Survey and inspection crews need a small electric aircraft that lifts off from a yard or a forest track, crosses the ground faster than a multicopter, and comes back to the same spot. We want a four-rotor VTOL tailsitter drone: it hovers nose up and pitches its whole body over to cruise on a wing. It starts from a ground cradle and returns to it. The cradle is a separate project and will be made to suit the aircraft.

One person rigs it in the field with one hand tool. That person must be able to make all rotors dead from outside without reaching through a propeller's disc. The user's own instrument looks down in cruise, and a fault in it must not bring the aircraft down.

The maker is a small drone firm. It has machining, cutting, forming, printing and electronics benches, and the usual outside suppliers of mouldings, castings, sheet metal, composites, boards and flight parts.

| Item | Target or limit |
|---|---|
| Output | 150 a year |
| Mass ready to fly, no payload | 1,500 g aimed at |
| Take-off mass with payload | 2,200 g at most |
| Payload | 80 g, up to 40 x 42 x 36 mm |
| Payload view | clear opening of at least 15 mm |
| Payload connection | six-pin JST GH: 5 V at 1 A, serial line, trigger |
| Supply | 14.8 V pack, 920 W at full thrust |
| Hover on one pack | 0.13 h |
| Cruise | about 20 m/s |
| Rigged size, propellers turning | 1,050 long, 950 wide, 450 high (mm) |
| Largest piece when taken down | fits 1,000 x 450 x 300 mm |
| Manoeuvre load factor | 3 |
| Missed landing, tail first | 10 g |
| Air temperature | 30 °C in flight, 50 °C in a parked car |

---

**Four thrust lines in an X**

I start with mass, because hover power follows from it. The specification carries the 1,500 g aim. Adding up the pieces gives about 1,870 g with wiring and 1,950 g with payload. Both are estimates until an aircraft is weighed, so I size at 1.95 kg, which is 19 N.

Control comes next. Elevons would need servos, linkages and hinges, and in a hover they do little outside a propeller's wash. Four rotor speeds can give thrust, roll, pitch and yaw, provided the thrust lines stand well apart in both directions. A flat wing and a flat tail on a body 62 mm deep could part them in height by about 60 mm. I droop the wing 17 degrees, raise a V-tail 35 degrees and put a fixed pod on each tip. The pods are then 672 mm apart in front and 392 mm behind, with 231 mm between them in height.

Roll about the long axis is the weak one, since it relies on propeller torque. At full speed 0.11 N m against 9 N is worth an arm of only 12 mm. Diagonal rotors therefore turn alike, and each drive is canted 3 degrees about its panel's span. That adds 351 x sin 3° = 18 mm in front and 239 x sin 3° = 12.5 mm behind.

The wing sweeps forward and the tail sweeps back. At 20 m/s the wing's 0.105 m² needs a lift coefficient of 19 / (245 x 0.105) = 0.74, which is moderate for a cambered section 12 per cent thick. The tail is symmetric.

**What each rotor needs**

A 165 mm propeller has a disc of 0.0214 m². Hovering at 4.8 N takes 45 W of ideal power each, or about 180 W for four. At a little under half overall efficiency that is 385 W, or 26 A. Using 85 per cent of a 4,000 mAh pack gives 3.4 / 26 = 0.13 h. A 178 mm propeller would hover on less, but its tips would pass about 2 mm from the tail's leading edge. The 165 mm one leaves about 5.5 mm.

At 17,000 rpm each rotor gives 9 N, so 36 N in all, 1.9 times the laden weight. It needs 0.11 N m. A 1,300 rpm/V outrunner makes that at 15.5 A, and four draw 15.5 x 14.8 x 4 = 918 W. The 40 A speed controller is limited to 25 A, where the motor gives 0.18 N m. The propeller sits on the motor's axis without gears, and the motor's two 4 x 9 x 4 bearings carry the thrust.

A turned 7075 extension brings the propeller clear of the pod. A reamed mouth centres it on the plain foot of the motor's stud, and two set screws lock it. The motor bolts to a milled aluminium mount 5 mm thick, slotted for bolt circles of 16 to 19 mm.

At full speed 229 W goes in and 196 W comes out at the shaft, so some 33 W of heat stays in each pod. Air enters through about 470 mm² in the cowl, passes the motor and the controller, and leaves by two slots of 274 mm² each.

**Arms that plug in**

Wing and tail panels have to come off, so each panel with its pod is one arm that slides into a joiner in the fuselage. Each wing panel has two parallel carbon tubes, 8 and 7 mm. Each tail panel has one of 8 mm and a 4 mm pin that sets its incidence.

At a load factor of 3 each wing panel carries 27 N, or 28.5 N with payload. Acting about 150 mm outside the socket's mouth, that is 4.3 N m. Full thrust adds at most 9 x 0.35 = 3.1 N m at right angles to it. Even if the 8 mm tube (132 mm⁴) took both, 5.3 N m in all, it would see about 160 MPa, low for carbon.

A missed landing sizes the tail spars. The rear pod points touch first, with about 100 N each. Over a 205 mm lever that is 20.5 N m. A 7 x 5 tube would see some 850 MPa, near its limit. The 8 x 5 tube (165 mm⁴) sees about 490 MPa, a margin of 1.7. It runs to the floor of its socket, with its plug inside, so that 31 mm of it press on the nylon with about 18 MPa at most. Behind a plug like the wing's only 19 mm would, with 45 MPa, which is about all that nylon bears. The tail's chord is 74 mm at the pod's axis, because 64 mm would leave less than 0.4 mm of skin over the tube.

The panels are sintered PA12, hollow, with 0.8 mm skins. A skinned foam core would be lighter, but it would need its sleeves, lead duct and plug pocket built in by hand. Sintering makes all of them in one piece, and the spar sleeves are then reamed. Nylon outgrows carbon by about 0.8 mm over 300 mm and 30 K. Each panel is therefore bonded to its spars at the tip only, and its root slides, 1 mm clear of the fuselage.

An M3 screw through the joiner pins each spar by an aluminium plug in its end. There are six, all reached through the avionics hatch with a 2 mm key. A keyed plug bonded in each root mates as the spars slide home, so fitting an arm handles no loose wires.

**A thin skin over a skeleton**

The fuselage halves are thermoformed ABS, 1.1 mm thick. They part along the sharp side edge, which is the widest line of the body, so both draw off plain moulds. Laminated halves would be stiffer but slow to lay up 300 times a year. Laser-cut plywood frames and longerons carry the loads, with the two sintered joiners between the frames, and sintered strips lap the seam from inside. Hatches, coamings, battery and payload trays, pods and cowls are sintered too: they are intricate, and 150 sets a year justify few moulds.

**Standing on its tail**

Nose up, the pack pushes aft. In a 10 g landing that is 0.38 x 98 = 37 N, so it stands on a padded rear stop, and the straps only keep it down. Foam bumpers ahead take packs 94 to 98 mm long. The pack lies far forward for balance.

The payload has its own pocket and strap behind the pack. It looks through a glazed tube with an 18 mm bore, tilted 11 degrees forward of square to the body. A separate converter feeds it, so that its fault should not pull down the flight controller's supply.

Battery current runs through 10 AWG leads, a 115 A fuse and an arming plug. The plug stands in a well in the avionics hatch, at x = 340, between the rotor planes near x = 172 and 628. Each drive has a 30 A fuse and a 16 AWG pair. The leads run inside the panel, with a loop in the pod so that the drive slides out.

**Order of building**

The vents go into the lower shell. The skeleton is built on the bench with trays, boards and harness, and is bonded in, followed by the pitot tip. The upper shell closes over it, and a drawer with the lamps and satellite receiver slides into the nose. Arms are built in a fixture that holds their incidence, then slid in and locked. Propellers, pack and hatches follow, and the arming plug and its cap go in last. For service, the propeller comes off first, then the cowl snaps off, and the drive comes out forwards once four screws are out.

**Verdicts**

- Output of 150: the processes suit it; not costed.
- Mass of 1,500 g: missed, at an estimated 1,870 g before the nose ballast. The nylon panels and plywood are part of that choice. Do you accept that, or shall we work out what skinned foam panels would save, at the price of more handwork? They can't save the whole 370 g, since the four nylon ones together weigh less than that.
- Take-off mass: estimated 1,950 g before the same ballast, against 2,200; to be weighed.
- Payload size: met. The pocket is 41 mm long, since one of 40 mm would leave the largest instrument no play; this leaves 1 mm. It is 45.6 mm wide between its sides, and 36 mm of height stays over 1 mm under the hatch. The 80 g is included in the sums.
- Payload view and connection: met, with a clear view of about 17.5 mm against 15, and a six-pin JST GH socket for 5 V at 1 A, serial line and trigger.
- Payload fault: its own converter should keep it from the flight controller's supply. The serial line and trigger run straight to that controller, and their protection isn't in the model yet; it must be added, then tested.
- Supply: 14.8 V and 918 W by calculation for the drives; electronics and instrument add up to 9 W, so the rotors' top speed must be trimmed slightly to stay within 920 W; to be tested.
- Hover of 0.13 h: missed with payload by calculation, and to be tested without. The sum leaves no room for the mass of the nose ballast, nor for the 0.6 A that electronics and instrument can draw. Mass must come off, or the pack must hold more.
- Cruise at 20 m/s: missed until the nose ballast is in, and then to be tested.
- Rigged size: met, at about 931 long, 837 wide and under 400 high over the turning propellers.
- Taken down: met. The fuselage is 900 x 84 x 122, and a wing arm about 395 x 362 x 172 with its propeller turned across the panel.
- One tool, and rotors made dead from outside: met.
- Load factor 3: met in the spars by calculation; the nylon sockets are to be tested.
- Missed landing: to be tested, the nylon sockets above all. The tail spars have a margin of 1.7 by calculation, where I want 1.5, if both points share the load. Leaning, one point could take nearly twice as much, which the tube wouldn't bear: that case has to be worked out before release, and the spars made stronger if it governs.
- Temperature: the root gap covers 50 °C; motor and controller temperatures on a 30 °C day are to be tested. Whether the pack may stay in the hot car has to be asked of its maker.

Three weak spots remain. The centre of gravity is only an estimated 1 to 6 per cent of the chord ahead of the neutral point, which first flights must settle. Nose ballast must bring that to at least 5 per cent before the first cruise, with the 8 mm tail spars in and the payload pocket empty; how much has to be worked out, and it adds mass. Roll control in cruise is slight and there is no trim tab, so the panels' incidence must be accurate; the error allowed is still to be worked out. And the aircraft has no legs or landing sensor: the pilot flies the last metres into the cradle. Will that suit your crews, or must a sensor be added?

The model that follows doesn't yet have the nose ballast or the protection of the payload's signal lines. Both hold up its release, as does the sum for a leaning landing.

design.py (build123d, millimetres) builds the pieces and their assembly, and ends with product, the parts list, where each made piece names the folder of its shop programs. Its other words: bodies: what moves as one, the first standing still; joins: how the copies of a body hold; joints: a tree, each at 0 in the pose drawn; cables: drawn only; order: each copy with the way it comes from, and how far; show: about six seconds of the product at work; yearly: how many are made in a year; spec: the ratings, loads, sizes and flows of such a product; drives: what moves each axis; tools: tool points with their payload; balances: it walks, flies, swims or balances. Part 1 of 3:

FILE: design.py
"""Four-rotor X-layout VTOL drone: a tailsitter with a drooping, forward-swept wing, a V-tail and a fixed motor pod on each tip."""

import math
from collections import namedtuple
from functools import cache

from build123d import *


# ---------------------------------------------------------------- layout
# Aircraft frame: x from the tail tip to the nose, y to the left, z up from the side edge of the rear body.
DATUM_Z = 182.5  # that edge above the floor
FRONT_POD = (618, 336, -103.5)  # middle of the left pod's face
REAR_POD = (162, 196, 127.5)
FRONT_BLADE_LEAN, REAR_BLADE_LEAN = 13, 3
LEFT, RIGHT = 1, -1
UPPER, WHOLE, LOWER = 1, 0, -1

# ---------------------------------------------------------------- fuselage
# Rows: x; half width and height of the side edge, of the shoulder and of the crown's foot; top
BODY = (42, 0, 29.5, 17.5, 25, 19.5, 26.5, -35)
AFT_ROWS = [(0, 4, 3.5, 3, 5.5, 2.5, 6, 7, -1), (92, *BODY), (420, *BODY)]
FORE_ROWS = [
    (420, *BODY),
    (450, *BODY),
    (480, 42, 0.5, 29.5, 18.5, 25, 20.5, 28, -33.5),
    (510, 42, 4.5, 29.5, 23, 25, 25.5, 34, -28),
    (540, 42, 14, 29.5, 32, 25, 34.5, 43.5, -19),
    (570, 42, 25, 29.5, 42, 25, 44.5, 53.5, -9.5),
    (600, 42, 34, 30, 51.5, 25.5, 54, 63.5, -1.5),
    (630, 42, 39.5, 31, 59.5, 26.5, 62, 72.5, 2.5),
    (660, 42, 43.5, 32, 65.5, 27.5, 68, 79.5, 3.5),
    (690, 42, 45.5, 33, 68.5, 28, 71.5, 84.5, 2.5),
    (720, 42, 44.5, 33.5, 68.5, 28.5, 71.5, 86.5, 1),
    (750, 40.5, 41, 33.5, 64.5, 27.5, 68.5, 85, 0),
    (780, 37, 37.5, 31.5, 58.5, 25, 63, 79.5, 0),
    (810, 31, 34, 26.5, 52, 20.5, 56.5, 71, 2),
    (840, 23, 31, 19.5, 44.5, 15, 48, 59.5, 5.5),
    (870, 13, 28, 11, 36, 8, 37.5, 44.5, 12.5),
    (895, 3.5, 25, 3, 27, 2, 27.5, 29, 21.5),
]
BELLY = ((0.82, 0.7), (0.75, 1.25))  # control points of the belly, as parts of its half width and depth
CROWN = 0.6  # the same for the crown
SKIN = 1.1
GLUE_LINE = 0.18
BOND = SKIN + GLUE_LINE  # depth under the outer face of all that is bonded to the skin
LINER = 2.4  # depth of the back of the seam strips and coamings
SEAM_LAP = 4  # a seam strip laps each shell so far
SEAM_JOINTS = (14, 300, 600, 881)  # ends of the seam strips
SEAM_TIPS = (22, 872)  # they are solid beyond these
WING_SLOT = [(372, -19.5), (436, -19.5), (436, -6), (372, -6)]  # spars and leads pass the shells under the roots
TAIL_SLOT = [(146, 8.5), (199, 8.5), (199, 17), (146, 17)]
SLOT_R = 3
KEEL_PORT_X, KEEL_PORT, KEEL_PORT_R = 606, 18, 8  # the payload looks down through the keel

LENS = [(774.5, 43), (858, 36.5), (778, 55.5)]
LENS_R = 1  # round tip
LENS_FLANGE = [(771.5, 43), (852, 36.5), (852, 40), (775.5, 58.5)]
LENS_RECESS, LENS_BACK = 0.8, 3
VENT = [(158, -30), (291, -30), (291, -19), (149, -19)]
VENT_R = 2
VENT_RECESS, VENT_BACK = 2.8, 3.8
VENT_FLANGE = (147, 294, 15, -16.5)  # from x, to x, outboard of y, below z
VENT_SLITS, VENT_SLIT = (276, 281, 286), (2, 6)  # under the wing root

PITOT_X, PITOT_Z = FORE_ROWS[-1][0], FORE_ROWS[-1][2]  # the point of the nose takes the ram pressure
PITOT_CONE, PITOT_GAP = (7, 2.4, 4.8), 0.2  # diameter behind, diameter in front, length; bond line to the shells
PITOT_STEM = (3, 28)
PITOT_PORT, PITOT_CHAMFER = 1.5, 0.2

# Hatches lie between the shoulder creases; half outline, rear end first
Hatch = namedtuple("Hatch", "outline magnet_z top_z cup")
BATTERY_HATCH = Hatch([(528, 27), (730, 30.5)], 34, 86.5, Pos(544, 0, 45) * Rot(0, -18, 0))
AVIONICS_HATCH = Hatch([(186, 16), (252, 27), (434, 27)], 21, 26.5, Pos(202, 0, 26.5))
HATCH_R, HATCH_GAP, HATCH_REAR_GAP = 5, 0.4, 0.9
HATCH_RAMP, RAMP_PLAY = (2, 4), 0.3  # thick, high: it rides on the ledge and draws a falling hatch home
CUP, CUP_FLOOR, CUP_LIP, CUP_WALL = (28, 16, 10), 12, (5, 3), 0.9  # finger cup: long, wide, deep; its flat floor; the lip that a fingertip hooks under
WELL, WELL_R, WELL_PLAY, WELL_COLLAR = (42, 26, 14), 5, 0.6, 2  # the arming plug stands in this, inside a raised collar: long, wide, deep
CAP, CAP_PLAY, CAP_NOTCH = (60, 31, 1.5), 0.3, 10  # a silicone cap shuts the well, flush with the deck, with the plug in or out; a fingernail lifts it at the notch
CAP_SKIRT, CAP_GRIP, CAP_LEAD_IN = (6, 1.5), 0.3, 0.6  # deep, thick; it is so much larger than the well on each side
CAP_STUD_X, CAP_STUD, CAP_BARB = 25.5, 3, (4.4, 2.5)  # a barbed stud keeps it on the hatch
COAMING_LAP, COAMING_LEDGE, COAMING_SKIRT = 4, 3, 4.5
TONGUE = (12, 14)  # long, wide
MAGNET_D, MAGNET_H, MAGNET_X, MAGNET_Y, MAGNET_BOSS = 6, 3, 10, 7, 8.4
MAGNET_RECESS = 0.2  # the hatch's magnets stand back, so that one finger lifts it

# ---------------------------------------------------------------- frames and trays
FRAME_T, PLATE_T = 3, 2
LIMBER, KEEL_PLAY, KEEL_PLAY_TOP = 1.5, 0.15, 10  # radius of a notch that lets water run past; more room for glue where the formed belly is thickest, up to so far under the side edge
TAIL_FRAME_X, REAR_BAY_X, FRONT_BAY_X, NECK_FRAME_X, NOSE_FRAME_X = 135, 232, 366, 446, 790  # rear faces
FRAME_SILL, BAY_FRAME_TOP = -14.5, 12.5
FRAME_WINDOW, NARROW_WINDOW, WINDOW_TOP, WINDOW_R = 29, 20, 18, 4
NOSE_WINDOW, NOSE_WINDOW_W, DOUBLER = (7.5, 61), 30, (22, 10)  # sill and top of the window; the doubler above it
NOSE_FRAME_FIT = 0.3  # the nose tapers, and the frame takes its outline from so far behind its front face
LENS_ROOM = (25.5, 39.5)  # the nose frame is cut back outboard of y and above z, so that the lenses pass
BATTERY_LEAD, COMB_Z, COMB_W, COMB_GRIP, COMB_THROAT = 5.5, 11, 22, 0.2, 4.2  # the 10 AWG battery leads are pressed into a comb in the neck frame, which relieves their solder
TAB, TAB_PLAY = 12, 0.1
LONGERON_Y = 24  # inner face
LONGERON = [(449, -12), (490, -12), (560, 1), (610, 11.5), (660, 16), (NOSE_FRAME_X, 17), (NOSE_FRAME_X, 37), (650, 42), (570, 30), (495, 12), (449, 12)]
LONGERON_R = 80
LONGERON_TABS = (0, 28)  # heights of the tabs in the neck and nose frames
LONGERON_HOLES = [(556, 13, 13), (583, 18.5, 12), (632, 26, 14), (652, 28, 14), (695, 28, 13), (720, 28, 13), (742, 28, 12)]  # x, z, d
AVIONICS_TRAY_Z, AVIONICS_TRAY_W = -26, 40
AVIONICS_TRAY_HOLES, AVIONICS_TRAY_HOLE, TRAY_R = (253, 286, 324), 22, 2
BATTERY_TRAY, PAYLOAD_TRAY = Pos(728, 0, 16), Pos(595, 0, 13) * Rot(0, -11, 0)  # middles of their floors
TRAY_FLOOR, TRAY_WALL, TRAY_STOP, TRAY_SIDE, TRAY_TAB_Z = 1.5, 1.2, 2, 13, 6
TRAY_TABS, TRAY_WINDOWS, TRAY_WINDOW_W = (-51, 36), ((-39, 3), (13, 36)), 26  # a finger guides the straps through the first window
PACK_TILT = 7  # the pack goes in nose first at that angle, is pushed into its bumper, and drops in front of the rear stop
BUMPER, BUMPER_SQUEEZE = (10, 34, 8), 2  # foam, on the front stop and on the nose carrier: the pocket takes packs from 94 to 98 long
BATTERY, PAD, PAD_X = (96, 42, 47), (8, 40, 2), (-43.5, 8, 41)  # short pack of 96 x 47, on its side
FRONT_STOP_X = BATTERY[0] / 2 + BUMPER[2] - BUMPER_SQUEEZE
TRAY_ENDS = (-57, FRONT_STOP_X + TRAY_STOP)
STRAP_X, STRAP_W, STRAP_T, STRAP_LAP, STRAP_HOOKS = (-35, -7), 16, 1, 32, 0.3
RIBBON, RIBBON_LOOP = (10, 0.4), (26, 9)  # wide, thick; the loop that lifts the pack out
PAYLOAD, PAYLOAD_TABS, PAYLOAD_STRAP_X = (41, 42, 36), (10,), -11.5  # room for the largest instrument, which is 40 long and has 1 of play
SIGHT_X, SIGHT_WALL, GLASS, GLASS_Z = 8.5, 1.1, (20, 1.1), -10.5  # a tube leads from the pocket's floor to the keel, and a glass shuts it
PAYLOAD_SOCKET, PAYLOAD_SOCKET_Z = (6, 12, 8), 4  # on the pocket's rear wall: 5 V, a serial line and a trigger

JOINER_BASE_Z, JOINER_W, JOINER_WEB = -24, 40, 2
JOINER_RIBS, JOINER_RAMP = ((0, 2, -1), (19.25, 1.5, -10)), 12  # spine and side rails: y, thickness, top; they ramp down to the frames' sills
JOINER_FLOOR, JOINER_DRAIN = 1.2, 9  # a hole under each deck lets the powder out
JOINER_SCREW_Y, JOINER_SCREW_Z = 12, -19.5
TENON, TENON_Y, TENON_CHAMFER = 4, 18, 0.4  # two square tenons at each end carry the joiner in its frame; the screws draw the glued joint shut
SOCKET_FLOOR, SOCKET_PLAY = 7, 0.2
DECK_GUSSET, CRADLE_WALL, CRADLE_FLOOR = 14, 1.2, 2  # a deck in each panel's plane ties its sockets together, runs so far ahead of them, and carries the root socket's cradle
SPAR_FIT = 0.05  # the sockets are reamed H7; spars and plugs are so much smaller
LOCK_BOSS_D, LOCK_BOSS_H = 8.5, 9
LOCK_SCREW, LOCK_FLANGE = 12, (6.9, 0.6)  # an M3 screw goes through the boss into each spar's plug: it pins the spar and, at 0.25 N m, draws it against its socket
TAP_D, TAP_PILOT, TAP_CLEAR, TAP_BOSS, TAP_DEEP = 2.2, 1.7, 2.5, 5.5, 7.5  # tapping screws and their bosses

CARRIER_FLANGE = [(18, 35), (18, 61), (9, 71)]  # half outline, behind the nose frame
CARRIER_Z, CARRIER_T, CARRIER_SCREW = CARRIER_FLANGE[0][1], 1.2, (6, NOSE_WINDOW[1] + DOUBLER[1] / 2)
CARRIER_FACE = NOSE_FRAME_X - JOINER_WEB
GUARD, GUARD_BORE, CARRIER_BUMPER_Z = (20, 8, 2.5), 4.8, 56.5  # the screws' heads lie sunk in a guard, behind the bumper's face
FINGER_HOLE, DRAWER_PULL = 14, 125
ANCHOR_X, ANCHOR_W, ANCHOR_BUNDLE = 842, 5, 2.4  # the drawer's leads are tied to a tongue at its front
SERVICE_COIL = (822, -3, 11)  # x, y, radius: their slack lies in one turn under it
SHELF_Z, SHELF_END = 52, 817
LAMP_AT = (817, 10.5, 42)
LAMP_BOARD, LAMP_SCREW_X, LAMP_PAD = (44, 13, 1.6), 18.5, 2
LAMP_LEAD_X, LAMP_LEAD_PITCH, LAMP_LEAD_HOLE = -12.5, 2.5, 5

# ---------------------------------------------------------------- electrics
BOARD_T = 1.6
POWER_BOARD, POWER_BOARD_X = (116, 46), 304
STACK_X, STACK = 286, 30.5  # flight controller pattern, 30.5 mm square, M3
BOARD_HOLES = [(STACK_X - POWER_BOARD_X + i * STACK / 2, j * STACK / 2) for i in (-1, 1) for j in (-1, 1)] + [(53, j * STACK / 2) for j in (-1, 1)]
BOARD_SPACER, STACK_SPACER, SPACER_FLATS = 5, 10, 5.5  # tapped spacers lock the screws to the tray, so that the boards come off from above
BOARD_Z = AVIONICS_TRAY_Z + PLATE_T + BOARD_SPACER
BOARD_TOP = BOARD_Z + BOARD_T
DAMPER = (6, 4, 2)  # flange, waist, flange height
CONTROLLER_W, CONTROLLER_Z = 36, BOARD_TOP + STACK_SPACER + DAMPER[2]
CONTROLLER_PORTS = {"satellite": (12, -6), "airspeed": (12, 6), "receiver": (3, -14), "telemetry": (3, 14), "payload": (-6, 14), "power": (-6, 0)}
PORT = (4.2, 8, 4.2)
EC5, EC5_PINS, EC5_HOLE = (20.5, 10.5), 10.5, 4.5  # EC5 housing and pin pitch
BATTERY_PADS, BATTERY_HOLE, ARMING_AT = (52, EC5_PINS / 2), 3.8, (36, 0)  # on the power board, from its middle
WING_FEED_X, TAIL_FEED_X, FEED_PINS_Y = 8, -52, (18.5, 10.5, 4.2)  # plus, minus and the signal pair
SIGNAL_AT, LAMP_FEED_AT, PAYLOAD_FEED_AT = (-42, 0), (20, 0), (13.4, 0)
FEED_HOLE = 2.2  # plated, for 16 AWG
# XT30(2+2): each arm's plug meets its socket as the spars slide home, and the lock screws keep it there
ROOT_BODY, ROOT_NOSE, ROOT_KEY, ROOT_LANES = (14, 5.6), (12.4, 4, 7), (2, 0.6), (4.5, -0.5, -4.5)
ROOT_SOCKET_AT, ROOT_SOCKET_H, ROOT_PLUG_H = 20, 10, 24  # the socket's back lies so far out from the middle
ROOT_FLOAT = 1.5  # plug and tail pin stand so far short of home, and follow the sliding root
ROOT_PLUG_AT = ROOT_SOCKET_AT + ROOT_SOCKET_H + ROOT_FLOAT
PIN_PLAY, PIN_LENGTH = 0.2, 2.8
ARMING_SOCKET_H, ARMING_PLUG_H, BATTERY_PLUG_H = 22, 19, 16
PLUG_NOSE, PLUG_SHROUD, PLUG_GRIP = 9, 0.8, 0.04
EC5_NOSE = (EC5[0] - 2 * PLUG_SHROUD, EC5[1] - 2 * PLUG_SHROUD)
SATELLITE, AIRSPEED, RECEIVER, TELEMETRY = (22, 22, 8), (16, 12, 7), (18, 11, 3), (28, 17, 5)
SATELLITE_X, AIRSPEED_AT, RADIO_X, NIPPLE, AERIALS, PITOT_HOSE = 806, (528, 9), 484, 4, (25, 35), 4
FEED_WIRES, FEED_LANES = ((3, "red silicone"), (3, "black silicone"), (1.6, "white silicone")), (2.5, -0.6, -3.1)  # 16 AWG, and the signal pair
FEED_LOOP = (-130, 11)  # x from the pod's face, radius: slack that lets a drive slide out of its pod
PHASE_WIRE = 2.3  # 18 AWG

# ---------------------------------------------------------------- wing, tail and fin
# A panel's frame has its origin on the pod's face, y outward along the panel. Rows: y, leading edge, chord.
# Spars are parallel, so that the panel plugs in: x on the pod's axis, diameter, length. Spars, pin
# Socket: length, wall and deck in the joiner. Cant: the drive points so many degrees out of the panel's plane, so that its thrust rolls the aircraft the same way as its torque; its blades lean with it
Panel = namedtuple("Panel", "pod slope camber rows sweep spars pin lead_x ribs socket socket_wall deck cant")
WING = Panel(FRONT_POD, -17, 0.03, [(0, -24, 100), (-340, -141, 222)], 24, [(-51, 8, 352), (-81, 7, 360)], None, -96, (-62, -112, -162, -212, -262), 36, 2.4, 1.5, 3)
TAIL = Panel(REAR_POD, 35, 0, [(0, -50, 74), (-225, 95, 161)], -26, [(-67, 8, 253)], (-107, 4, 60), -85, (-62, -107, -152), 38, 3.5, 4, -3)
FIN_SLOPE, FIN_ROWS, FIN_THICK = 45, [(0, -26, 96), (100, -55.5, 39)], 0.1
FOIL_THICK, FOIL_CREST = 0.12, 0.4  # the wing is NACA 3412; the tail is NACA 0012, which trims it in cruise
TRAILING_EDGE = 0.9
PANEL_WALL, END_RIB = 0.8, 1
ROOT_GAP = 1  # a panel is bonded at its tip only, and its root slides on the spars: room for 35 K of warming
FOIL_NOSE, FOIL_TAIL = 1.6, 9  # solid behind the leading edge and before the trailing edge
SPAR_WALL, SPAR_CHAMFER, SLEEVE_WALL, ROOT_SLEEVE, TIP_SLEEVE = 1, 0.3, 1, 105, 42
TAIL_SPAR_WALL = 1.5  # a missed landing bends the tail spars; they fill their sockets, and their plugs lie inside them
RIB_PLAY, GLUE_PLAY = 0.6, 0.3  # on the diameter: in the ribs, and in sintered pockets that are bonded
ROOT_MOUTH, LEAD_IN = 50, 0.5  # the root sleeves begin so far out; they are reamed H7 and stay dry
LEAD_SLOT, LEAD_SLOT_Z = (10, 5.4), -0.4  # the duct and the slot in the pod
RIB_WINDOW, RIB_OPEN, RIB_POST = (0.08, 0.78), 0.5, 1.5  # every rib is open over that part of chord and thickness, but for a post round each spar
POWDER_HOLE = 4.5
PLUG_HEAD, PLUG_STUB, PLUG_PLAY, PLUG_CHAMFER = 12, 14, 0.1, 0.5
FIN_TAB, FIN_TAB_X, FIN_TAB_R = (22, 3), -72, 16.5

# ---------------------------------------------------------------- pods; x from the face
POD_R, POD_FRONT, POD_STRAIGHT, POD_TIP, POD_POINT = 20, -3, -75, (-191, 2.3), -192.8
POD_CURVE = [(-115, 18), (-150, 12)]
POD_WALL, POD_BORE, POD_ROOM_END = 1, 18.5, (-180, 3.9)
SKID = [(0, 2.5, 1), (-10, 7.5, 2), (-20, 11, 3), (-30, 13.5, 3.5), (-40, 15, 3.5), (-48, 15, 3.5), (-55, 12.5, 3), (-60, 7.5, 2), (-64, 1.5, 1)]  # x, height, half width
SKID_FOOT, SKID_X, TOP_FIN_X = 16, -42, -48
ARROW, ARROW_X = (6, 8, 0.6), -10  # wide, long, deep: the way that the rotor turns, which the propeller's hub shows too
OUTLET_X, OUTLET = -134, (36, 8)  # cooling air leaves by a slot above and one below
DRAIN, DRAIN_X, DRAIN_ANGLE = 4, -113, 135  # a small hole low on a front pod's inboard side, so many degrees from upright
CANT_X = -24  # a drive's axis crosses its pod's here
SEAT, SEAT_R, SEAT_AIR = (-41, -49.5), 15.3, (11, 18)  # ring that takes the motor mount; it is open to that radius outboard of y
POD_SCREW_ANGLES, POD_SCREW_R = (-20, 20, 160, 200), 18.6  # from upright
LIP_R, COWL_SPIGOT, COWL_WALL, COWL_PLAY = 1.1, -7, 0.9, 0.15
DISH_X, DISH_T, DISH_R, DISH_HOLE = -2.3, 1.2, 13.5, 15.5  # the face leaves 470 mm2 open for cooling air
BARB_X, BARB_END, BARB, BARB_ARC, BARBS = -15, -19, 0.5, 30, 3  # a barb's back is a ramp of 45 degrees, so that the cowl pulls off again
DISH_SPOKES, DISH_SPOKE = 6, 1.5

# Brushless outrunner 2806.5; z from its mounting face
MOTOR_D, MOTOR_H, MOTOR_BASE, MOTOR_FOOT = 34, 20.5, 29.2, 3.5
STATOR_D, STATOR_STACK, STATOR_BORE, STATOR_TEETH, MOTOR_MAGNETS = 28, 6.5, 11.2, 12, 14
STATOR_Z, COIL_H = 10.7, 13.6
MOTOR_SHAFT, MOTOR_STUD, MOTOR_SHANK, MOTOR_SEAT = 4, 14, 5, 13  # M5 stud, plain at its foot
MOTOR_HOLES, WIDE_HOLES = 16, 19  # four M3 on a circle of 16; other makes have 19, and the mount's slots take both
BEARING_D, BEARING_W, BEARING_RINGS, BEARING_Z = 9, 4, (5.6, 5.7), (1.5, 13.5)  # 684ZZ
MOTOR_X = -42.5
MOUNT_D, MOUNT_W, MOUNT_T, MOUNT_HOLE, MOUNT_PLAY, MOUNT_CHAMFER = 33, 19, 5, 8, 0.15, 0.3
MOUNT_TAP_DEEP, MOUNT_DRILL_DEEP, SLED_SCREW_R = 4.6, 5.8, 12.5
MOUNT_BACK = MOTOR_X - MOUNT_T
SLED_Y, SLED_T, SLED_FOOT, SLED_END = 3.5, 1.2, 2, -82
ESC, ESC_X, TIE_W, TIE_T = (27, 5, 14), -71, 2.5, 1

# ---------------------------------------------------------------- propeller and its shaft; x from the pod's face
SHAFT_BACK, SHAFT_NECK, SHAFT_END = MOTOR_X + MOTOR_H, -2, 21
SHAFT_D, SHAFT_BODY, SHAFT_PLAY = 5, 9, 0.05  # propeller bore 5, thread M5 x 0.8
FLANGE_D, FLANGE_T, FLANGE_FLATS = 11.8, 1.5, 10  # the propeller's seat, with flats for a spanner
SHAFT_TAP_DEEP, SHAFT_DRILL_DEEP, SHAFT_CHAMFER, PILOT_CHAMFER = 16.6, 17.8, 0.6, 0.3
SHAFT_BOSS, SHAFT_BOSS_END, SET_SCREW_X = 11, -12, -19  # the set screws lie flush in the boss and bear on the stud's plain foot
HUB_D, HUB_BACK, HUB_FRONT = 13, 6.5, 13.5
SHAFT_THREAD_END = HUB_FRONT - 1
NUT_FLANGE, NUT_H = (11.8, 1), 5.8
PITCH, ROOT_PITCH = 115, (23, 1.2)  # 6.5 x 4.5 inch; the root is set flatter: degrees, and degrees for each mm
BLADE_CAMBER, BLADE_EDGE, BLADE_AXIS = 0.04, 0.25, 0.45  # the sections are stacked at that part of the chord
BLADE = [(3.5, 10.5, 4.8, 10), (9, 10.5, 3.9, 10), (15, 14, 2.9, 10.2), (22, 18.5, 2.4, 10.4), (30, 20, 2.1, 10.5), (40, 19.5, 1.8, 10.5), (50, 17, 1.5, 10.5),
         (60, 14, 1.2, 10.5), (70, 10.5, 0.9, 10.5), (77, 7.5, 0.7, 10.5), (82.5, 3.5, 0.4, 10.5)]  # radius, chord, thickness, x; the tips stand 0.5 further forward to clear the tail

M2, M2_CORE, M2_CLEAR, M2_SINK = 2, 1.6, 2.2, 4.5
M3, M3_CLOSE, M3_CLEAR = 3, 3.2, 3.4
M5_CORE = 4.2
FAR = 200  # reach of a cut that goes right through
BASE = (Align.CENTER, Align.CENTER, Align.MIN)
TOP = (Align.CENTER, Align.CENTER, Align.MAX)


# ================================================================ shared shapes
def rounded(points, radius, plane=Plane.XY, grow=0):
    """A polygon with round corners, grown all round."""
    with BuildSketch(plane) as sketch:
        with BuildLine():
            Polyline(*points, close=True)
        make_face()
        fillet(sketch.vertices(), radius)
        if grow:
            offset(amount=grow)
    return sketch.sketch


def side_prism(points, radius, grow=0):
    """An outline in side view, drawn out to the left from the middle."""
    with BuildPart() as prism:
        extrude(rounded(points, radius, Plane.XZ, grow), amount=FAR, dir=(0, 1, 0))
    return prism.part


def handed(left):
    """The right-hand twin of a left-hand piece."""
    with BuildPart() as right:
        add(left)
        mirror(about=Plane.XZ, mode=Mode.REPLACE)
    return right.part


def hull_outline(row, depth=0, half=WHOLE, lip=0):
    """The fuselage's section at that depth under the outer face. A half ends at the side edge, or lip beyond it."""
    _, w, z, shoulder_w, shoulder_z, foot_w, foot_z, top, keel = row
    across, up = 1 - 1.15 * depth / w, 1 - depth / (top - z)
    w, down = w * across, z - keel - depth
    shoulder, foot = (shoulder_w * across, z + (shoulder_z - z) * up), (foot_w * across, z + (foot_z - z) * up)
    crown = (foot[0] * CROWN, foot[1] + (top - depth - foot[1]) * 4 / 3)
    belly = [(w, z), *((w * a, z - down * b) for a, b in BELLY)]
    flip = lambda points: [(-y, h) for y, h in reversed(points)]
    with BuildSketch() as sketch:
        with BuildLine():
            if half != LOWER:
                Polyline((w, z), shoulder, foot)
                Bezier(foot, crown, *flip([foot, crown]))
                Polyline(*flip([(w, z), shoulder, foot]))
            if half != UPPER:
                Bezier(*belly, *flip(belly))
            if half != WHOLE:
                rim = [(w, z), (w + lip / 5, z - half * lip)] if lip else [(w, z)]
                Polyline(*rim, *flip(rim))
        make_face()
    return sketch.sketch


@cache
def hull(depth=0, half=WHOLE, lip=0):
    """All that lies deeper than depth in the fuselage."""
    sections = lambda rows: [Plane.YZ.offset(row[0]) * hull_outline(row, depth, half, lip) for row in rows]
    with BuildPart() as body:
        loft(sections(FORE_ROWS))
        loft(sections(AFT_ROWS), ruled=True)
    return body.part


def layer(within, outer, inner, half=UPPER):
    """The part of a prism that lies between two depths."""
    with BuildPart() as sheet:
        add(within)
        add(hull(outer, half), mode=Mode.INTERSECT)
        add(hull(inner, half, 2 * abs(half)), mode=Mode.SUBTRACT)
    return sheet.part


def hatch_corners(hatch):
    return [(x, -y) for x, y in hatch.outline] + hatch.outline[::-1]


def hatch_prism(hatch, grow=0):
    with BuildPart() as prism:
        extrude(rounded(hatch_corners(hatch), HATCH_R, Plane.XY.offset(BAY_FRAME_TOP), grow), amount=FAR, dir=(0, 0, 1))
    return prism.part


def keel_port_corners():
    return [(KEEL_PORT_X + i * KEEL_PORT / 2, j * KEEL_PORT / 2) for i, j in ((-1, -1), (1, -1), (1, 1), (-1, 1))]


def magnet_places(hatch):
    return [(hatch.outline[0][0] + MAGNET_X, side * MAGNET_Y, hatch.magnet_z) for side in (LEFT, RIGHT)]


# ================================================================ fuselage skin
def make_upper_shell():
    with BuildPart() as shell:
        add(hull(0, UPPER))
        add(hull(SKIN, UPPER, 2), mode=Mode.SUBTRACT)
        for hatch in (BATTERY_HATCH, AVIONICS_HATCH):
            add(hatch_prism(hatch), mode=Mode.SUBTRACT)
        for points, radius in ((LENS, LENS_R), (TAIL_SLOT, SLOT_R)):
            extrude(rounded(points, radius, Plane.XZ), amount=FAR, both=True, mode=Mode.SUBTRACT)
    return shell.part


def make_lower_shell():
    with BuildPart() as shell:
        add(hull(0, LOWER))
        add(hull(SKIN, LOWER, 2), mode=Mode.SUBTRACT)
        for points, radius in ((VENT, VENT_R), (WING_SLOT, SLOT_R)):
            extrude(rounded(points, radius, Plane.XZ), amount=FAR, both=True, mode=Mode.SUBTRACT)
        extrude(rounded(keel_port_corners(), KEEL_PORT_R), amount=FAR, both=True, mode=Mode.SUBTRACT)
    return shell.part


def seam_strip(start, end):
    """The lap that joins the two shells behind the side edge, on both sides."""
    aft, fore = [(row[0], row[2]) for row in AFT_ROWS], [(row[0], row[2]) for row in FORE_ROWS]
    with BuildPart() as room:
        with Locations((sum(SEAM_TIPS) / 2, 0, 0)):
            Box(SEAM_TIPS[1] - SEAM_TIPS[0], FAR, FAR)
        add(hull(LINER), mode=Mode.INTERSECT)
    with BuildPart() as strip:
        with BuildSketch(Plane.XZ):
            with BuildLine():
                for lap in (SEAM_LAP, -SEAM_LAP):
                    Polyline(*[(x, z + lap) for x, z in aft])
                    Spline(*[(x, z + lap) for x, z in fore])
                for x, z in (aft[0], fore[-1]):
                    Line((x, z - SEAM_LAP), (x, z + SEAM_LAP))
            make_face()
            with Locations(((start + end) / 2, 0)):
                Rectangle(end - start - TAB_PLAY, FAR, mode=Mode.INTERSECT)
        extrude(amount=FAR, both=True)
        add(hull(BOND), mode=Mode.INTERSECT)
        add(room.part, mode=Mode.SUBTRACT)
    return strip.part


def make_tail_seam_strip():
    return seam_strip(*SEAM_JOINTS[0:2])


@cache
def make_left_seam_strip():
    with BuildPart() as strip:
        add(seam_strip(*SEAM_JOINTS[1:3]).solids().sort_by(Axis.Y)[-1])
    return strip.part


def make_right_seam_strip():
    return handed(make_left_seam_strip())


def make_nose_seam_strip():
    with BuildPart() as strip:
        add(seam_strip(*SEAM_JOINTS[2:4]))
        with BuildSketch(Plane.YZ.offset(PITOT_X)):
            with Locations((0, PITOT_Z)):
                Circle(PITOT_STEM[0] / 2 + SOCKET_PLAY / 2)
        extrude(amount=SEAM_TIPS[1] - PITOT_X, mode=Mode.SUBTRACT)
    return strip.part


def make_pitot_tip():
    base, point, length = PITOT_CONE
    stem, stem_length = PITOT_STEM
    with BuildPart() as tip:
        Cone(base / 2, point / 2, length, align=BASE)
        Cylinder(stem / 2, stem_length, align=TOP)
        chamfer(tip.edges().group_by(Axis.Z)[0], PITOT_CHAMFER)
        Cylinder(PITOT_PORT / 2, FAR, mode=Mode.SUBTRACT)
    return tip.part


@cache
def make_left_lens():
    with BuildPart() as lens:
        add(side_prism(LENS_FLANGE, LENS_R))
        add(hull(BOND, UPPER), mode=Mode.INTERSECT)
        add(side_prism(LENS, LENS_R, -SOCKET_PLAY) & hull(LENS_RECESS, UPPER))
        add(hull(LENS_BACK, UPPER, 2), mode=Mode.SUBTRACT)
    return lens.part


def make_right_lens():
    return handed(make_left_lens())


@cache
def make_left_vent():
    start, end, inboard, top = VENT_FLANGE
    body = (start, *BODY)
    with BuildPart() as recess:
        add(side_prism(VENT, VENT_R))
        extrude(Plane.YZ.offset(start) * hull_outline(body, VENT_RECESS), amount=FAR, dir=(1, 0, 0), mode=Mode.SUBTRACT)
    with BuildPart() as vent:
        with BuildSketch(Plane.YZ.offset(start)):
            add(hull_outline(body, BOND))
            add(hull_outline(body, VENT_BACK), mode=Mode.SUBTRACT)
            with Locations((inboard, top)):
                Rectangle(FAR, FAR, align=(Align.MIN, Align.MAX), mode=Mode.INTERSECT)
        extrude(amount=end - start, dir=(1, 0, 0))
        add(recess.part, mode=Mode.SUBTRACT)
        with BuildSketch(Plane.XZ):
            with Locations(*[(x, (VENT[0][1] + VENT[2][1]) / 2) for x in VENT_SLITS]):
                SlotOverall(VENT_SLIT[1], VENT_SLIT[0], rotation=90)
        extrude(amount=FAR, both=True, mode=Mode.SUBTRACT)
    return vent.part


def make_right_vent():
    return handed(make_left_vent())


def tongue_prism(hatch, play=0):
    with BuildPart() as prism:
        with Locations((hatch.outline[-1][0] - 1, 0, BAY_FRAME_TOP)):
            Box(TONGUE[0] + 2 * play, TONGUE[1] + 2 * play, FAR, align=BASE)
    return prism.part


def hatch_cover(hatch):
    """A tongue hooks under the shell in front; two magnets latch it behind, where a ramp guides it in and a cup takes a fingertip."""
    rear, (long, wide, deep), (lip, lip_t) = hatch.outline[0][0], CUP, CUP_LIP
    with BuildPart() as tongue:
        add(layer(tongue_prism(hatch), BOND, LINER))
        add(layer(tongue_prism(hatch, -1) & hatch_prism(hatch, -2 * HATCH_GAP), SKIN / 2, (BOND + LINER) / 2))
    with BuildPart() as bosses:
        with Locations(*magnet_places(hatch)):
            Cylinder(MAGNET_BOSS / 2, FAR, align=BASE)
        with BuildSketch(Plane.XZ):
            heel, foot, front = rear + COAMING_LEDGE + RAMP_PLAY, hatch.magnet_z + RAMP_PLAY, rear + MAGNET_X
            Polygon((heel, FAR), (heel, foot + HATCH_RAMP[1]), (heel + HATCH_RAMP[1], foot), (front, foot), (front, FAR), align=None)
        extrude(amount=HATCH_RAMP[0] / 2, both=True)
        with BuildSketch(Plane(hatch.cup * Plane.XZ.location)):
            Polygon((0, deep), (0, -deep), (CUP_FLOOR, -deep), (long, 0), (long, deep), align=None)
            offset(amount=CUP_WALL)
        extrude(amount=wide / 2 + CUP_WALL, both=True)
        add(hull(SKIN / 2, UPPER), mode=Mode.INTERSECT)
    with BuildPart() as blank:
        add(hatch_prism(hatch, -HATCH_GAP))
        split(bisect_by=Plane.YZ.offset(rear + HATCH_REAR_GAP))
    with BuildPart() as cover:
        add(layer(blank.part, 0, SKIN))
        add(tongue.part)
        add(bosses.part)
        with Locations(*magnet_places(hatch)):
            Cylinder(MAGNET_D / 2 + TAB_PLAY / 2, MAGNET_H + MAGNET_RECESS, align=BASE, mode=Mode.SUBTRACT)
        with BuildSketch(Plane(hatch.cup * Plane.XZ.location)):
            Polygon((lip, deep), (lip, -lip_t), (0, -lip_t), (0, -deep), (CUP_FLOOR, -deep), (long, 0), (long, deep), align=None)
        extrude(amount=wide / 2, both=True, mode=Mode.SUBTRACT)
    return cover.part


def coaming(hatch):
    """The ledge under a hatch's opening, with a shelf for its magnets."""
    rear = hatch.outline[0][0]
    with BuildPart() as shelf:
        with Locations((rear - COAMING_LAP / 2, 0, hatch.magnet_z)):
            Box(MAGNET_X + COAMING_LAP / 2, 2 * MAGNET_Y + MAGNET_BOSS, CARRIER_T, align=(Align.MIN, Align.CENTER, Align.MAX))
        with Locations((rear - COAMING_LAP / 2, 0, hatch.magnet_z - CARRIER_T)):
            Box(COAMING_LAP, 2 * MAGNET_Y + MAGNET_BOSS, FAR, align=(Align.MIN, Align.CENTER, Align.MIN))
        add(hull((BOND + LINER) / 2, UPPER), mode=Mode.INTERSECT)
        with Locations(*magnet_places(hatch)):
            Cylinder(MAGNET_BOSS / 2, MAGNET_H + 1, align=TOP)
            Cylinder(MAGNET_D / 2 + TAB_PLAY / 2, MAGNET_H, align=TOP, mode=Mode.SUBTRACT)
    with BuildPart() as band:
        add(hatch_prism(hatch, COAMING_LAP))
        add(hatch_prism(hatch, -COAMING_LEDGE), mode=Mode.SUBTRACT)
        add(tongue_prism(hatch, 1), mode=Mode.SUBTRACT)
        with BuildSketch(Plane.XZ):  # it ends square, a little under the shoulder
            Polygon(*[(row[0], row[4] - COAMING_SKIRT) for row in AFT_ROWS + FORE_ROWS[1:]], (PITOT_X, -FAR), (0, -FAR), align=None)
        extrude(amount=FAR, both=True, mode=Mode.SUBTRACT)
    with BuildPart() as ledge:
        add(layer(band.part, BOND, LINER))
        add(shelf.part)
    return ledge.part


def make_battery_hatch():
    return hatch_cover(BATTERY_HATCH)


def under_deck(depth):
    """All that lies deeper than depth under the deck, for some way before and behind the arming plug's well."""
    with BuildPart() as body:
        extrude(Plane.YZ * Pos(0, -AVIONICS_HATCH.top_z) * hull_outline((0, *BODY), depth), amount=CAP[0], both=True)
    return body.part


def make_avionics_hatch():
    """The arming plug goes in from outside, through the floor of a well between the two planes of rotors. While it is in, the hatch stays shut."""
    (long, wide, deep), across = WELL, (EC5[1] + 2 * WELL_PLAY, EC5[0] + 2 * WELL_PLAY)
    floor = Plane.XY.offset(-deep)
    with BuildSketch(floor) as outline:
        RectangleRounded(CAP[0] + 2 * CAP_PLAY, CAP[1] + 2 * CAP_PLAY, WELL_R + CAP_PLAY)
        with Locations((-CAP[0] / 2, 0)):
            Circle(CAP_NOTCH / 2)
    with BuildPart() as well:
        extrude(offset(outline.sketch, CUP_WALL, mode=Mode.PRIVATE), amount=2 * deep)
        add(under_deck(CAP[2] + SKIN), mode=Mode.SUBTRACT)
        with BuildSketch(floor.offset(-CUP_WALL)):
            RectangleRounded(long + 2 * CUP_WALL, wide + 2 * CUP_WALL, WELL_R + CUP_WALL)
        extrude(amount=2 * deep)
        add(under_deck(SKIN / 2), mode=Mode.INTERSECT)
    with BuildPart() as room:
        extrude(outline.sketch, amount=2 * deep)
        add(under_deck(CAP[2]), mode=Mode.SUBTRACT)
        with BuildSketch(floor):
            RectangleRounded(long, wide, WELL_R)
        extrude(amount=2 * deep)
        with BuildSketch(floor):
            RectangleRounded(across[0] + 2 * CUP_WALL, wide + 2 * CUP_WALL, CUP_WALL)
        extrude(amount=WELL_COLLAR, mode=Mode.SUBTRACT)
        with BuildSketch(floor):
            RectangleRounded(*across, 1)
        extrude(amount=deep, both=True)
        with Locations((CAP_STUD_X, 0, 0)):
            Cylinder(CAP_STUD / 2, deep)
    with BuildPart() as cover:
        add(hatch_cover(AVIONICS_HATCH))
        add(WELL_TOP * well.part)
        add(WELL_TOP * room.part, mode=Mode.SUBTRACT)
    return cover.part


def make_well_cap():
    """Its skirt is squeezed into the well's mouth; it folds forward on its stud."""
    (long, wide, _), (deep, thick), (barb, barb_h) = WELL, CAP_SKIRT, CAP_BARB
    neck = CAP[2] + SKIN + TAB_PLAY
    with BuildPart() as cap:
        with BuildSketch(Plane.XY.offset(-deep)):
            RectangleRounded(long + 2 * CAP_GRIP, wide + 2 * CAP_GRIP, WELL_R + CAP_GRIP)
        extrude(amount=2 * deep)
        chamfer(cap.edges().group_by(Axis.Z)[0], CAP_LEAD_IN)
        with BuildSketch(Plane.XY.offset(-deep)):
            RectangleRounded(long + 2 * (CAP_GRIP - thick), wide + 2 * (CAP_GRIP - thick), WELL_R + CAP_GRIP - thick)
        extrude(amount=2 * deep, mode=Mode.SUBTRACT)
        with BuildPart():
            with BuildSketch():
                RectangleRounded(*CAP[:2], WELL_R)
            extrude(amount=deep, both=True)
            add(under_deck(CAP[2]), mode=Mode.SUBTRACT)
        with Locations((CAP_STUD_X, 0, -neck)):
            Cylinder(CAP_STUD / 2, neck, align=BASE)
            Cone(CAP_STUD / 3, barb / 2, barb_h, align=TOP)
        add(under_deck(0), mode=Mode.INTERSECT)
    return cap.part


def make_battery_coaming():
    return coaming(BATTERY_HATCH)


def make_avionics_coaming():
    return coaming(AVIONICS_HATCH)


# ================================================================ frames and trays, flat as they are cut
def hull_section(depth, x):
    plane = Plane.YZ.offset(x)
    return plane.to_local_coords(section(hull(depth), plane).face())


def frame_blank(outline, liner):
    """A frame's outline, notched to carry the seam strips at their height, and at the keel."""
    side_edge = outline.vertices().sort_by(Axis.X)[-1].Y
    with BuildSketch() as laps:
        with Locations((0, side_edge)):
            Rectangle(FAR, 2 * (SEAM_LAP + TAB_PLAY))
        add(liner, mode=Mode.SUBTRACT)
    with BuildSketch() as belly:
        with Locations((0, side_edge - KEEL_PLAY_TOP)):
            Rectangle(FAR, FAR, align=(Align.CENTER, Align.MAX))
        add(Pos(0, KEEL_PLAY) * outline, mode=Mode.SUBTRACT)
    with BuildSketch() as blank:
        add(outline)
        add(belly.sketch, mode=Mode.SUBTRACT)
        add(laps.sketch, mode=Mode.SUBTRACT)
        with Locations((0, outline.bounding_box().min.Y)):
            Circle(LIMBER, mode=Mode.SUBTRACT)
    return blank.sketch


def body_frame(window, top, tray=False, neck=False, vents=False):
    body = (0, *BODY)
    outline = hull_section(BOND, NECK_FRAME_X + FRAME_T / 2) if neck else hull_outline(body, BOND)
    with BuildSketch() as vent_room:  # the frame is bonded to the backs of the vents, as it is to the skin above and below them
        with Locations(*[(side * (VENT_FLANGE[2] - 0.5 + FAR / 2), VENT_FLANGE[3] + 0.5) for side in SIDES]):
            Rectangle(FAR, FAR, align=(Align.CENTER, Align.MAX))
        add(hull_outline(body, VENT_BACK + TAB_PLAY), mode=Mode.SUBTRACT)
    with BuildPart() as frame:
        with BuildSketch():
            add(frame_blank(outline, hull_outline(body, LINER + TAB_PLAY)))
            with Locations((0, FRAME_SILL)):
                RectangleRounded(2 * window, top - FRAME_SILL, WINDOW_R, align=(Align.CENTER, Align.MIN), mode=Mode.SUBTRACT)
            with Locations((JOINER_SCREW_Y, JOINER_SCREW_Z), (-JOINER_SCREW_Y, JOINER_SCREW_Z)):
                Circle(TAP_CLEAR / 2, mode=Mode.SUBTRACT)
            with Locations((TENON_Y, JOINER_SCREW_Z), (-TENON_Y, JOINER_SCREW_Z)):
                Rectangle(TENON + 2 * TAB_PLAY, TENON + 2 * TAB_PLAY, mode=Mode.SUBTRACT)
            if tray:  # open above, under the hatch
                with Locations((0, BAY_FRAME_TOP)):
                    Rectangle(FAR, FAR, align=(Align.CENTER, Align.MIN), mode=Mode.SUBTRACT)
                with Locations((0, AVIONICS_TRAY_Z + PLATE_T / 2)):
                    Rectangle(TAB + 2 * TAB_PLAY, PLATE_T + 2 * TAB_PLAY, mode=Mode.SUBTRACT)
            if neck:
                with Locations((0, COMB_Z - BATTERY_LEAD)):
                    RectangleRounded(COMB_W, top - COMB_Z + BATTERY_LEAD + TRAY_R, TRAY_R, align=(Align.CENTER, Align.MIN))
                with Locations((EC5_PINS / 2, COMB_Z), (-EC5_PINS / 2, COMB_Z)):
                    Circle((BATTERY_LEAD - COMB_GRIP) / 2, mode=Mode.SUBTRACT)
                    Rectangle(COMB_THROAT, 2 * BATTERY_LEAD, align=(Align.CENTER, Align.MAX), mode=Mode.SUBTRACT)
                with Locations(*[(side * (LONGERON_Y + PLATE_T / 2), LONGERON_TABS[0]) for side in (LEFT, RIGHT)]):
                    Rectangle(PLATE_T + 2 * TAB_PLAY, TAB + 2 * TAB_PLAY, mode=Mode.SUBTRACT)
            if vents:
                add(vent_room.sketch, mode=Mode.SUBTRACT)
        extrude(amount=FRAME_T, dir=(0, 0, 1))
    return frame.part


def make_tail_frame():
    return body_frame(NARROW_WINDOW, WINDOW_TOP)


def make_rear_bay_frame():
    return body_frame(FRAME_WINDOW, FAR, tray=True, vents=True)


def make_front_bay_frame():
    return body_frame(FRAME_WINDOW, FAR, tray=True)


def make_neck_frame():
    return body_frame(NARROW_WINDOW, WINDOW_TOP, neck=True)


def make_nose_frame():
    front = NOSE_FRAME_X + FRAME_T
    outline, liner = hull_section(BOND, front - NOSE_FRAME_FIT), hull_section(LINER + TAB_PLAY, front)
    with BuildPart() as frame:
        with BuildSketch():
            add(frame_blank(outline, liner))
            with Locations(*[(side * (LENS_ROOM[0] + FAR / 2), LENS_ROOM[1]) for side in SIDES]):
                Rectangle(FAR, FAR, align=(Align.CENTER, Align.MIN), mode=Mode.SUBTRACT)
            with Locations((0, sum(NOSE_WINDOW) / 2)):
                RectangleRounded(NOSE_WINDOW_W, NOSE_WINDOW[1] - NOSE_WINDOW[0], WINDOW_R, mode=Mode.SUBTRACT)
            for side in (LEFT, RIGHT):
                with Locations((side * (LONGERON_Y + PLATE_T / 2), LONGERON_TABS[1])):
                    Rectangle(PLATE_T + 2 * TAB_PLAY, TAB + 2 * TAB_PLAY, mode=Mode.SUBTRACT)
                with Locations((side * CARRIER_SCREW[0], CARRIER_SCREW[1])):
                    Circle(TAP_PILOT / 2, mode=Mode.SUBTRACT)
        extrude(amount=FRAME_T, dir=(0, 0, 1))
    return frame.part


def make_nose_frame_doubler():
    """Gives the nose carrier's screws their length of thread."""
    with BuildPart() as doubler:
        with BuildSketch():
            RectangleRounded(*DOUBLER, WINDOW_R)
            with Locations((CARRIER_SCREW[0], 0), (-CARRIER_SCREW[0], 0)):
                Circle(TAP_PILOT / 2, mode=Mode.SUBTRACT)
        extrude(amount=FRAME_T)
    return doubler.part


def make_longeron():
    ends = (NECK_FRAME_X + FRAME_T, NOSE_FRAME_X)
    with BuildPart() as longeron:
        with BuildSketch() as outline:
            Polygon(*LONGERON, align=None)
            fillet(outline.vertices().filter_by_position(Axis.X, ends[0] + 1, ends[1] - 1), LONGERON_R)
            with Locations(*zip(ends, LONGERON_TABS)):
                Rectangle(2 * FRAME_T, TAB)
            for x, z, d in LONGERON_HOLES:
                with Locations((x, z)):
                    Circle(d / 2, mode=Mode.SUBTRACT)
            for tray, tabs in ((BATTERY_TRAY, TRAY_TABS), (PAYLOAD_TRAY, PAYLOAD_TABS)):
                slots = [(tray * Pos(x, 0, TRAY_TAB_Z)).position for x in tabs]
                with Locations(*[(slot.X, slot.Z) for slot in slots]):
                    Rectangle(TAB + 2 * TAB_PLAY, PLATE_T + 2 * TAB_PLAY, rotation=-tray.orientation.Y, mode=Mode.SUBTRACT)
        extrude(amount=PLATE_T)
    return longeron.part


def make_avionics_tray():
    start, end = REAR_BAY_X + FRAME_T - POWER_BOARD_X, FRONT_BAY_X - POWER_BOARD_X
    with BuildPart() as tray:
        with BuildSketch():
            with Locations(((start + end) / 2, 0)):
                RectangleRounded(end - start, AVIONICS_TRAY_W, TRAY_R)
                Rectangle(end - start + 2 * FRAME_T, TAB)
            with Locations(*[(x - POWER_BOARD_X, 0) for x in AVIONICS_TRAY_HOLES]):
                Circle(AVIONICS_TRAY_HOLE / 2, mode=Mode.SUBTRACT)
            with Locations(*BOARD_HOLES):
                Circle(M3_CLOSE / 2, mode=Mode.SUBTRACT)
        extrude(amount=PLATE_T)
    return tray.part


def trough(ends, high, tabs, straps):
    """A floor between two sides, which are tabbed and bonded into the longerons. Each strap goes down beside its load and under the floor."""
    with BuildPart() as tray:
        with BuildSketch(Plane.YZ.offset(ends[0])):
            with Locations((0, -TRAY_FLOOR)):
                Rectangle(2 * LONGERON_Y, high + TRAY_FLOOR, align=(Align.CENTER, Align.MIN))
            Rectangle(2 * (LONGERON_Y - TRAY_WALL), high, align=(Align.CENTER, Align.MIN), mode=Mode.SUBTRACT)
        extrude(amount=ends[1] - ends[0])
        with Locations(*[(x, side * (LONGERON_Y + PLATE_T / 2), TRAY_TAB_Z) for x in tabs for side in SIDES]):
            Box(TAB, PLATE_T, PLATE_T)
        with Locations(*[(x, side * LONGERON_Y, 0) for x in straps for side in SIDES]):
            Box(STRAP_W + 1, 2 * LONGERON_Y - BATTERY[1], FAR, mode=Mode.SUBTRACT)
    return tray.part

def make_battery_tray():
    """Nose up, the pack stands on the padded rear stop, and a bumper on the front stop keeps it there; the straps only keep it down."""
    with BuildPart() as tray:
        add(trough(TRAY_ENDS, TRAY_SIDE, TRAY_TABS, STRAP_X))
        with BuildSketch():
            for start, end in TRAY_WINDOWS:
                with Locations(((start + end) / 2, 0)):
                    RectangleRounded(end - start, TRAY_WINDOW_W, WINDOW_R)
        extrude(amount=-TRAY_FLOOR, mode=Mode.SUBTRACT)
        with Locations((-BATTERY[0] / 2 - PAD[2] - TRAY_STOP / 2, 0, 0), (FRONT_STOP_X + TRAY_STOP / 2, 0, 0)):
            Box(TRAY_STOP, 2 * LONGERON_Y, TRAY_SIDE, align=BASE)
    return tray.part


def make_payload_tray():
    """A pocket with a wall at each end, a strap of its own, and a sight tube that is bonded to the keel round its port."""
    half, seat = PAYLOAD[0] / 2, (GLASS[0] + GLUE_PLAY) / 2
    with BuildPart() as tube:
        with Locations((SIGHT_X, 0, 0)):
            Cylinder(seat + SIGHT_WALL, PAYLOAD[2], align=TOP)
        add(PAYLOAD_TRAY.inverse() * hull(BOND), mode=Mode.INTERSECT)
    with BuildPart() as tray:
        add(trough((-half - TRAY_WALL, half + TRAY_WALL), TRAY_SIDE, PAYLOAD_TABS, [PAYLOAD_STRAP_X]))
        with Locations(*[(end * (half + TRAY_WALL / 2), 0, 0) for end in (1, -1)]):
            Box(TRAY_WALL, 2 * LONGERON_Y, TRAY_SIDE, align=BASE)
        add(tube.part)
        with Locations((SIGHT_X, 0, 0)):
            Cylinder(seat, -GLASS_Z, align=TOP, mode=Mode.SUBTRACT)
            Cylinder(KEEL_PORT / 2, FAR, mode=Mode.SUBTRACT)
    return tray.part


def make_battery_pad():
    return block(PAD, TRAY_R)


def make_battery_bumper():
    return block(BUMPER, TRAY_R)


def lamp_plane(side):
    """The back of a lamp board, which looks out through its lens."""
    return Plane((LAMP_AT[0], side * LAMP_AT[1], LAMP_AT[2]), x_dir=(1, 0, 0), z_dir=(0, side, 0))


def make_nose_carrier():
    """A drawer for the lamps and the satellite receiver. It pulls out of the nose frame's window and lifts out through the battery hatch."""
    half, front, wall_top = LAMP_AT[1] - LAMP_PAD, LAMP_AT[0] + LAMP_BOARD[0] / 2, LAMP_AT[2] + LAMP_BOARD[1] / 2
    with BuildPart() as carrier:
        with BuildSketch(Plane.XZ):
            Polygon((NOSE_FRAME_X, CARRIER_Z), (front, CARRIER_Z), (front, wall_top), (SHELF_END + SHELF_Z - wall_top, wall_top), (SHELF_END, SHELF_Z), (NOSE_FRAME_X, SHELF_Z), align=None)
        extrude(amount=half, both=True)
        with BuildSketch(Plane.XZ):
            floor, ceiling = CARRIER_Z + CARRIER_T, SHELF_Z - CARRIER_T
            Polygon((NOSE_FRAME_X, floor), (front, floor), (front, SHELF_Z), (SHELF_END, SHELF_Z), (SHELF_END, ceiling), (NOSE_FRAME_X, ceiling), align=None)
        extrude(amount=half - CARRIER_T, both=True, mode=Mode.SUBTRACT)
        with BuildSketch(Plane.XY.offset(CARRIER_Z)):
            with Locations((ANCHOR_X, 0)):
                Rectangle(2 * (ANCHOR_X - front), ANCHOR_W)
            with Locations((ANCHOR_X + TIE_W, 0)):
                Rectangle(2 * TIE_T, ANCHOR_W + 4 * TIE_T)
        extrude(amount=CARRIER_T)
        with BuildSketch(Plane.YZ.offset(NOSE_FRAME_X)) as flange:
            Polygon(*CARRIER_FLANGE, *[(-y, z) for y, z in CARRIER_FLANGE[::-1]], align=None)
            fillet(flange.vertices(), TRAY_R)
            with Locations((0, (CARRIER_Z + SHELF_Z) / 2)):
                Circle(FINGER_HOLE / 2, mode=Mode.SUBTRACT)
        extrude(amount=JOINER_WEB, dir=(-1, 0, 0))
        with BuildSketch(Plane.YZ.offset(CARRIER_FACE)):
            with Locations((0, CARRIER_SCREW[1])):
                SlotOverall(*GUARD[:2])
        extrude(amount=-GUARD[2])
        for side in (LEFT, RIGHT):
            with Locations(Plane.YZ.offset(CARRIER_FACE) * Pos(side * CARRIER_SCREW[0], CARRIER_SCREW[1])):
                Cylinder(GUARD_BORE / 2, GUARD[2], align=TOP, mode=Mode.SUBTRACT)
                Cylinder(TAP_CLEAR / 2, JOINER_WEB, align=BASE, mode=Mode.SUBTRACT)
            lamp = lamp_plane(side)
            with Locations(lamp * Pos(LAMP_SCREW_X, 0), lamp * Pos(-LAMP_SCREW_X, 0)):
                Cylinder(TAP_BOSS / 2, TAP_DEEP - 1, align=TOP)
                Cylinder(TAP_PILOT / 2, TAP_DEEP - 1, align=TOP, mode=Mode.SUBTRACT)
            with Locations(lamp * Pos(LAMP_LEAD_X, 0)):
                Cylinder(LAMP_LEAD_HOLE / 2, LAMP_PAD + 2 * CARRIER_T, align=TOP, mode=Mode.SUBTRACT)
    return carrier.part


# ================================================================ wing, tail and fins
def panel_place(panel, side=LEFT):
    x, y, z = panel.pod
    return Pos(x, side * y, z) * Rot(side * panel.slope, 0, 0)


def spar_reach(panel):
    """From the pod's axis to the aircraft's middle, along a spar."""
    return panel.pod[1] / math.cos(math.radians(panel.slope)) / math.cos(math.radians(panel.sweep))


def spar_plane(panel, x, out, side=LEFT):
    """Across a spar, so far out from the aircraft's middle; z points outward along it, y out of the panel's face. In the panel's frame."""
    sweep = math.radians(panel.sweep)
    way = Vector(math.sin(sweep), side * math.cos(sweep), 0)
    return Plane(Vector(x, 0, 0) - way * (spar_reach(panel) - out), x_dir=Vector(0, 0, 1).cross(way), z_dir=way)


def rods(panel):
    """Spars and pin: x, diameter, and where each begins and ends along it."""
    start = SOCKET_FLOOR + (0 if panel.pin else PLUG_HEAD)  # a tail spar runs to its socket's floor
    pins = [(*panel.pin[:2], SOCKET_FLOOR + ROOT_FLOAT, SOCKET_FLOOR + ROOT_FLOAT + panel.pin[2])] if panel.pin else []
    return [(x, d, start, start + length) for x, d, length in panel.spars] + pins


def foil_point(u, chord, thick, camber, edge=TRAILING_EDGE):
    """Height of the mean line, and half the thickness, at that part of the chord."""
    half = 5 * thick * chord * (0.2969 * u**0.5 - 0.126 * u - 0.3516 * u**2 + 0.2843 * u**3 - 0.1036 * u**4) + edge / 2 * u
    return -camber * chord * ((u - FOIL_CREST) / (FOIL_CREST if u < FOIL_CREST else 1 - FOIL_CREST)) ** 2, half


def foil(row, thick, camber, wall=0):
    """An aerofoil, or the room inside its wall."""
    y, lead, chord = row
    first, last = (FOIL_NOSE / chord, 1 - FOIL_TAIL / chord) if wall else (0, 1)
    points = []
    for k in range(-10, 11):
        u = first + (last - first) * (k / 10) ** 2
        mean, half = foil_point(u, chord, thick, camber)
        if wall:  # the room's own nose is as round as the outer one
            half = min(half, foil_point(u - first * 0.8, chord, thick, camber)[1]) - wall
        points.append(Vector(lead - u * chord, mean + math.copysign(half, k) * bool(k)))
    with BuildSketch(Plane.XZ.offset(-y)) as sketch:
        with BuildLine():
            add(Edge.make_spline(points, parameters=list(range(len(points)))))
            Line(points[-1], points[0])
        make_face()
    return sketch.sketch


def rib_window(row, camber):
    y, lead, chord = row
    first, last = RIB_WINDOW
    stations = [first + (last - first) * k / 6 for k in range(7)]
    heights = [(lead - u * chord, *foil_point(u, chord, FOIL_THICK, camber)) for u in stations]
    upper, lower = ([Vector(x, mean + side * RIB_OPEN * half) for x, mean, half in heights] for side in (UPPER, LOWER))
    with BuildSketch(Plane.XZ.offset(-y)) as sketch:
        with BuildLine():
            for edge in (upper, lower):
                add(Edge.make_spline(edge, parameters=stations))
            for end in (0, -1):
                Line(upper[end], lower[end])
        make_face()
    return sketch.sketch


@cache
def pod_body(grow=0):
    """The pod's outer shape, grown all round, from the cowl's joint to the point."""
    point = (POD_POINT, 0)
    with BuildPart() as body:
        with BuildSketch():
            with BuildLine():
                Polyline(point, (POD_FRONT, 0), (POD_FRONT, POD_R + grow), (POD_STRAIGHT, POD_R + grow))
                curve = Spline(*[(x, r + grow) for x, r in ((POD_STRAIGHT, POD_R), *POD_CURVE, POD_TIP)], tangents=[(-1, 0), (-1, -0.25)])
                if grow:
                    Line(curve @ 1, point)
                else:
                    TangentArc(curve @ 1, point, tangent=curve % 1)
            make_face()
        revolve(axis=Axis.X)
    return body.part.rotate(Axis.X, 115)


def sleeve_bores(panel):
    """The machined bores: x, diameter, and where each begins and ends. The spars slide at the root, and are bonded at the tip, as the pin is at the root."""
    reach = spar_reach(panel)
    bores = [bore for x, d, _ in panel.spars for bore in ((x, d, ROOT_MOUTH, ROOT_SLEEVE), (x, d + SOCKET_PLAY, reach - TIP_SLEEVE, reach - POD_R / 2))]
    return bores + ([(panel.pin[0], panel.pin[1] + SOCKET_PLAY, ROOT_MOUTH, ROOT_SLEEVE)] if panel.pin else [])
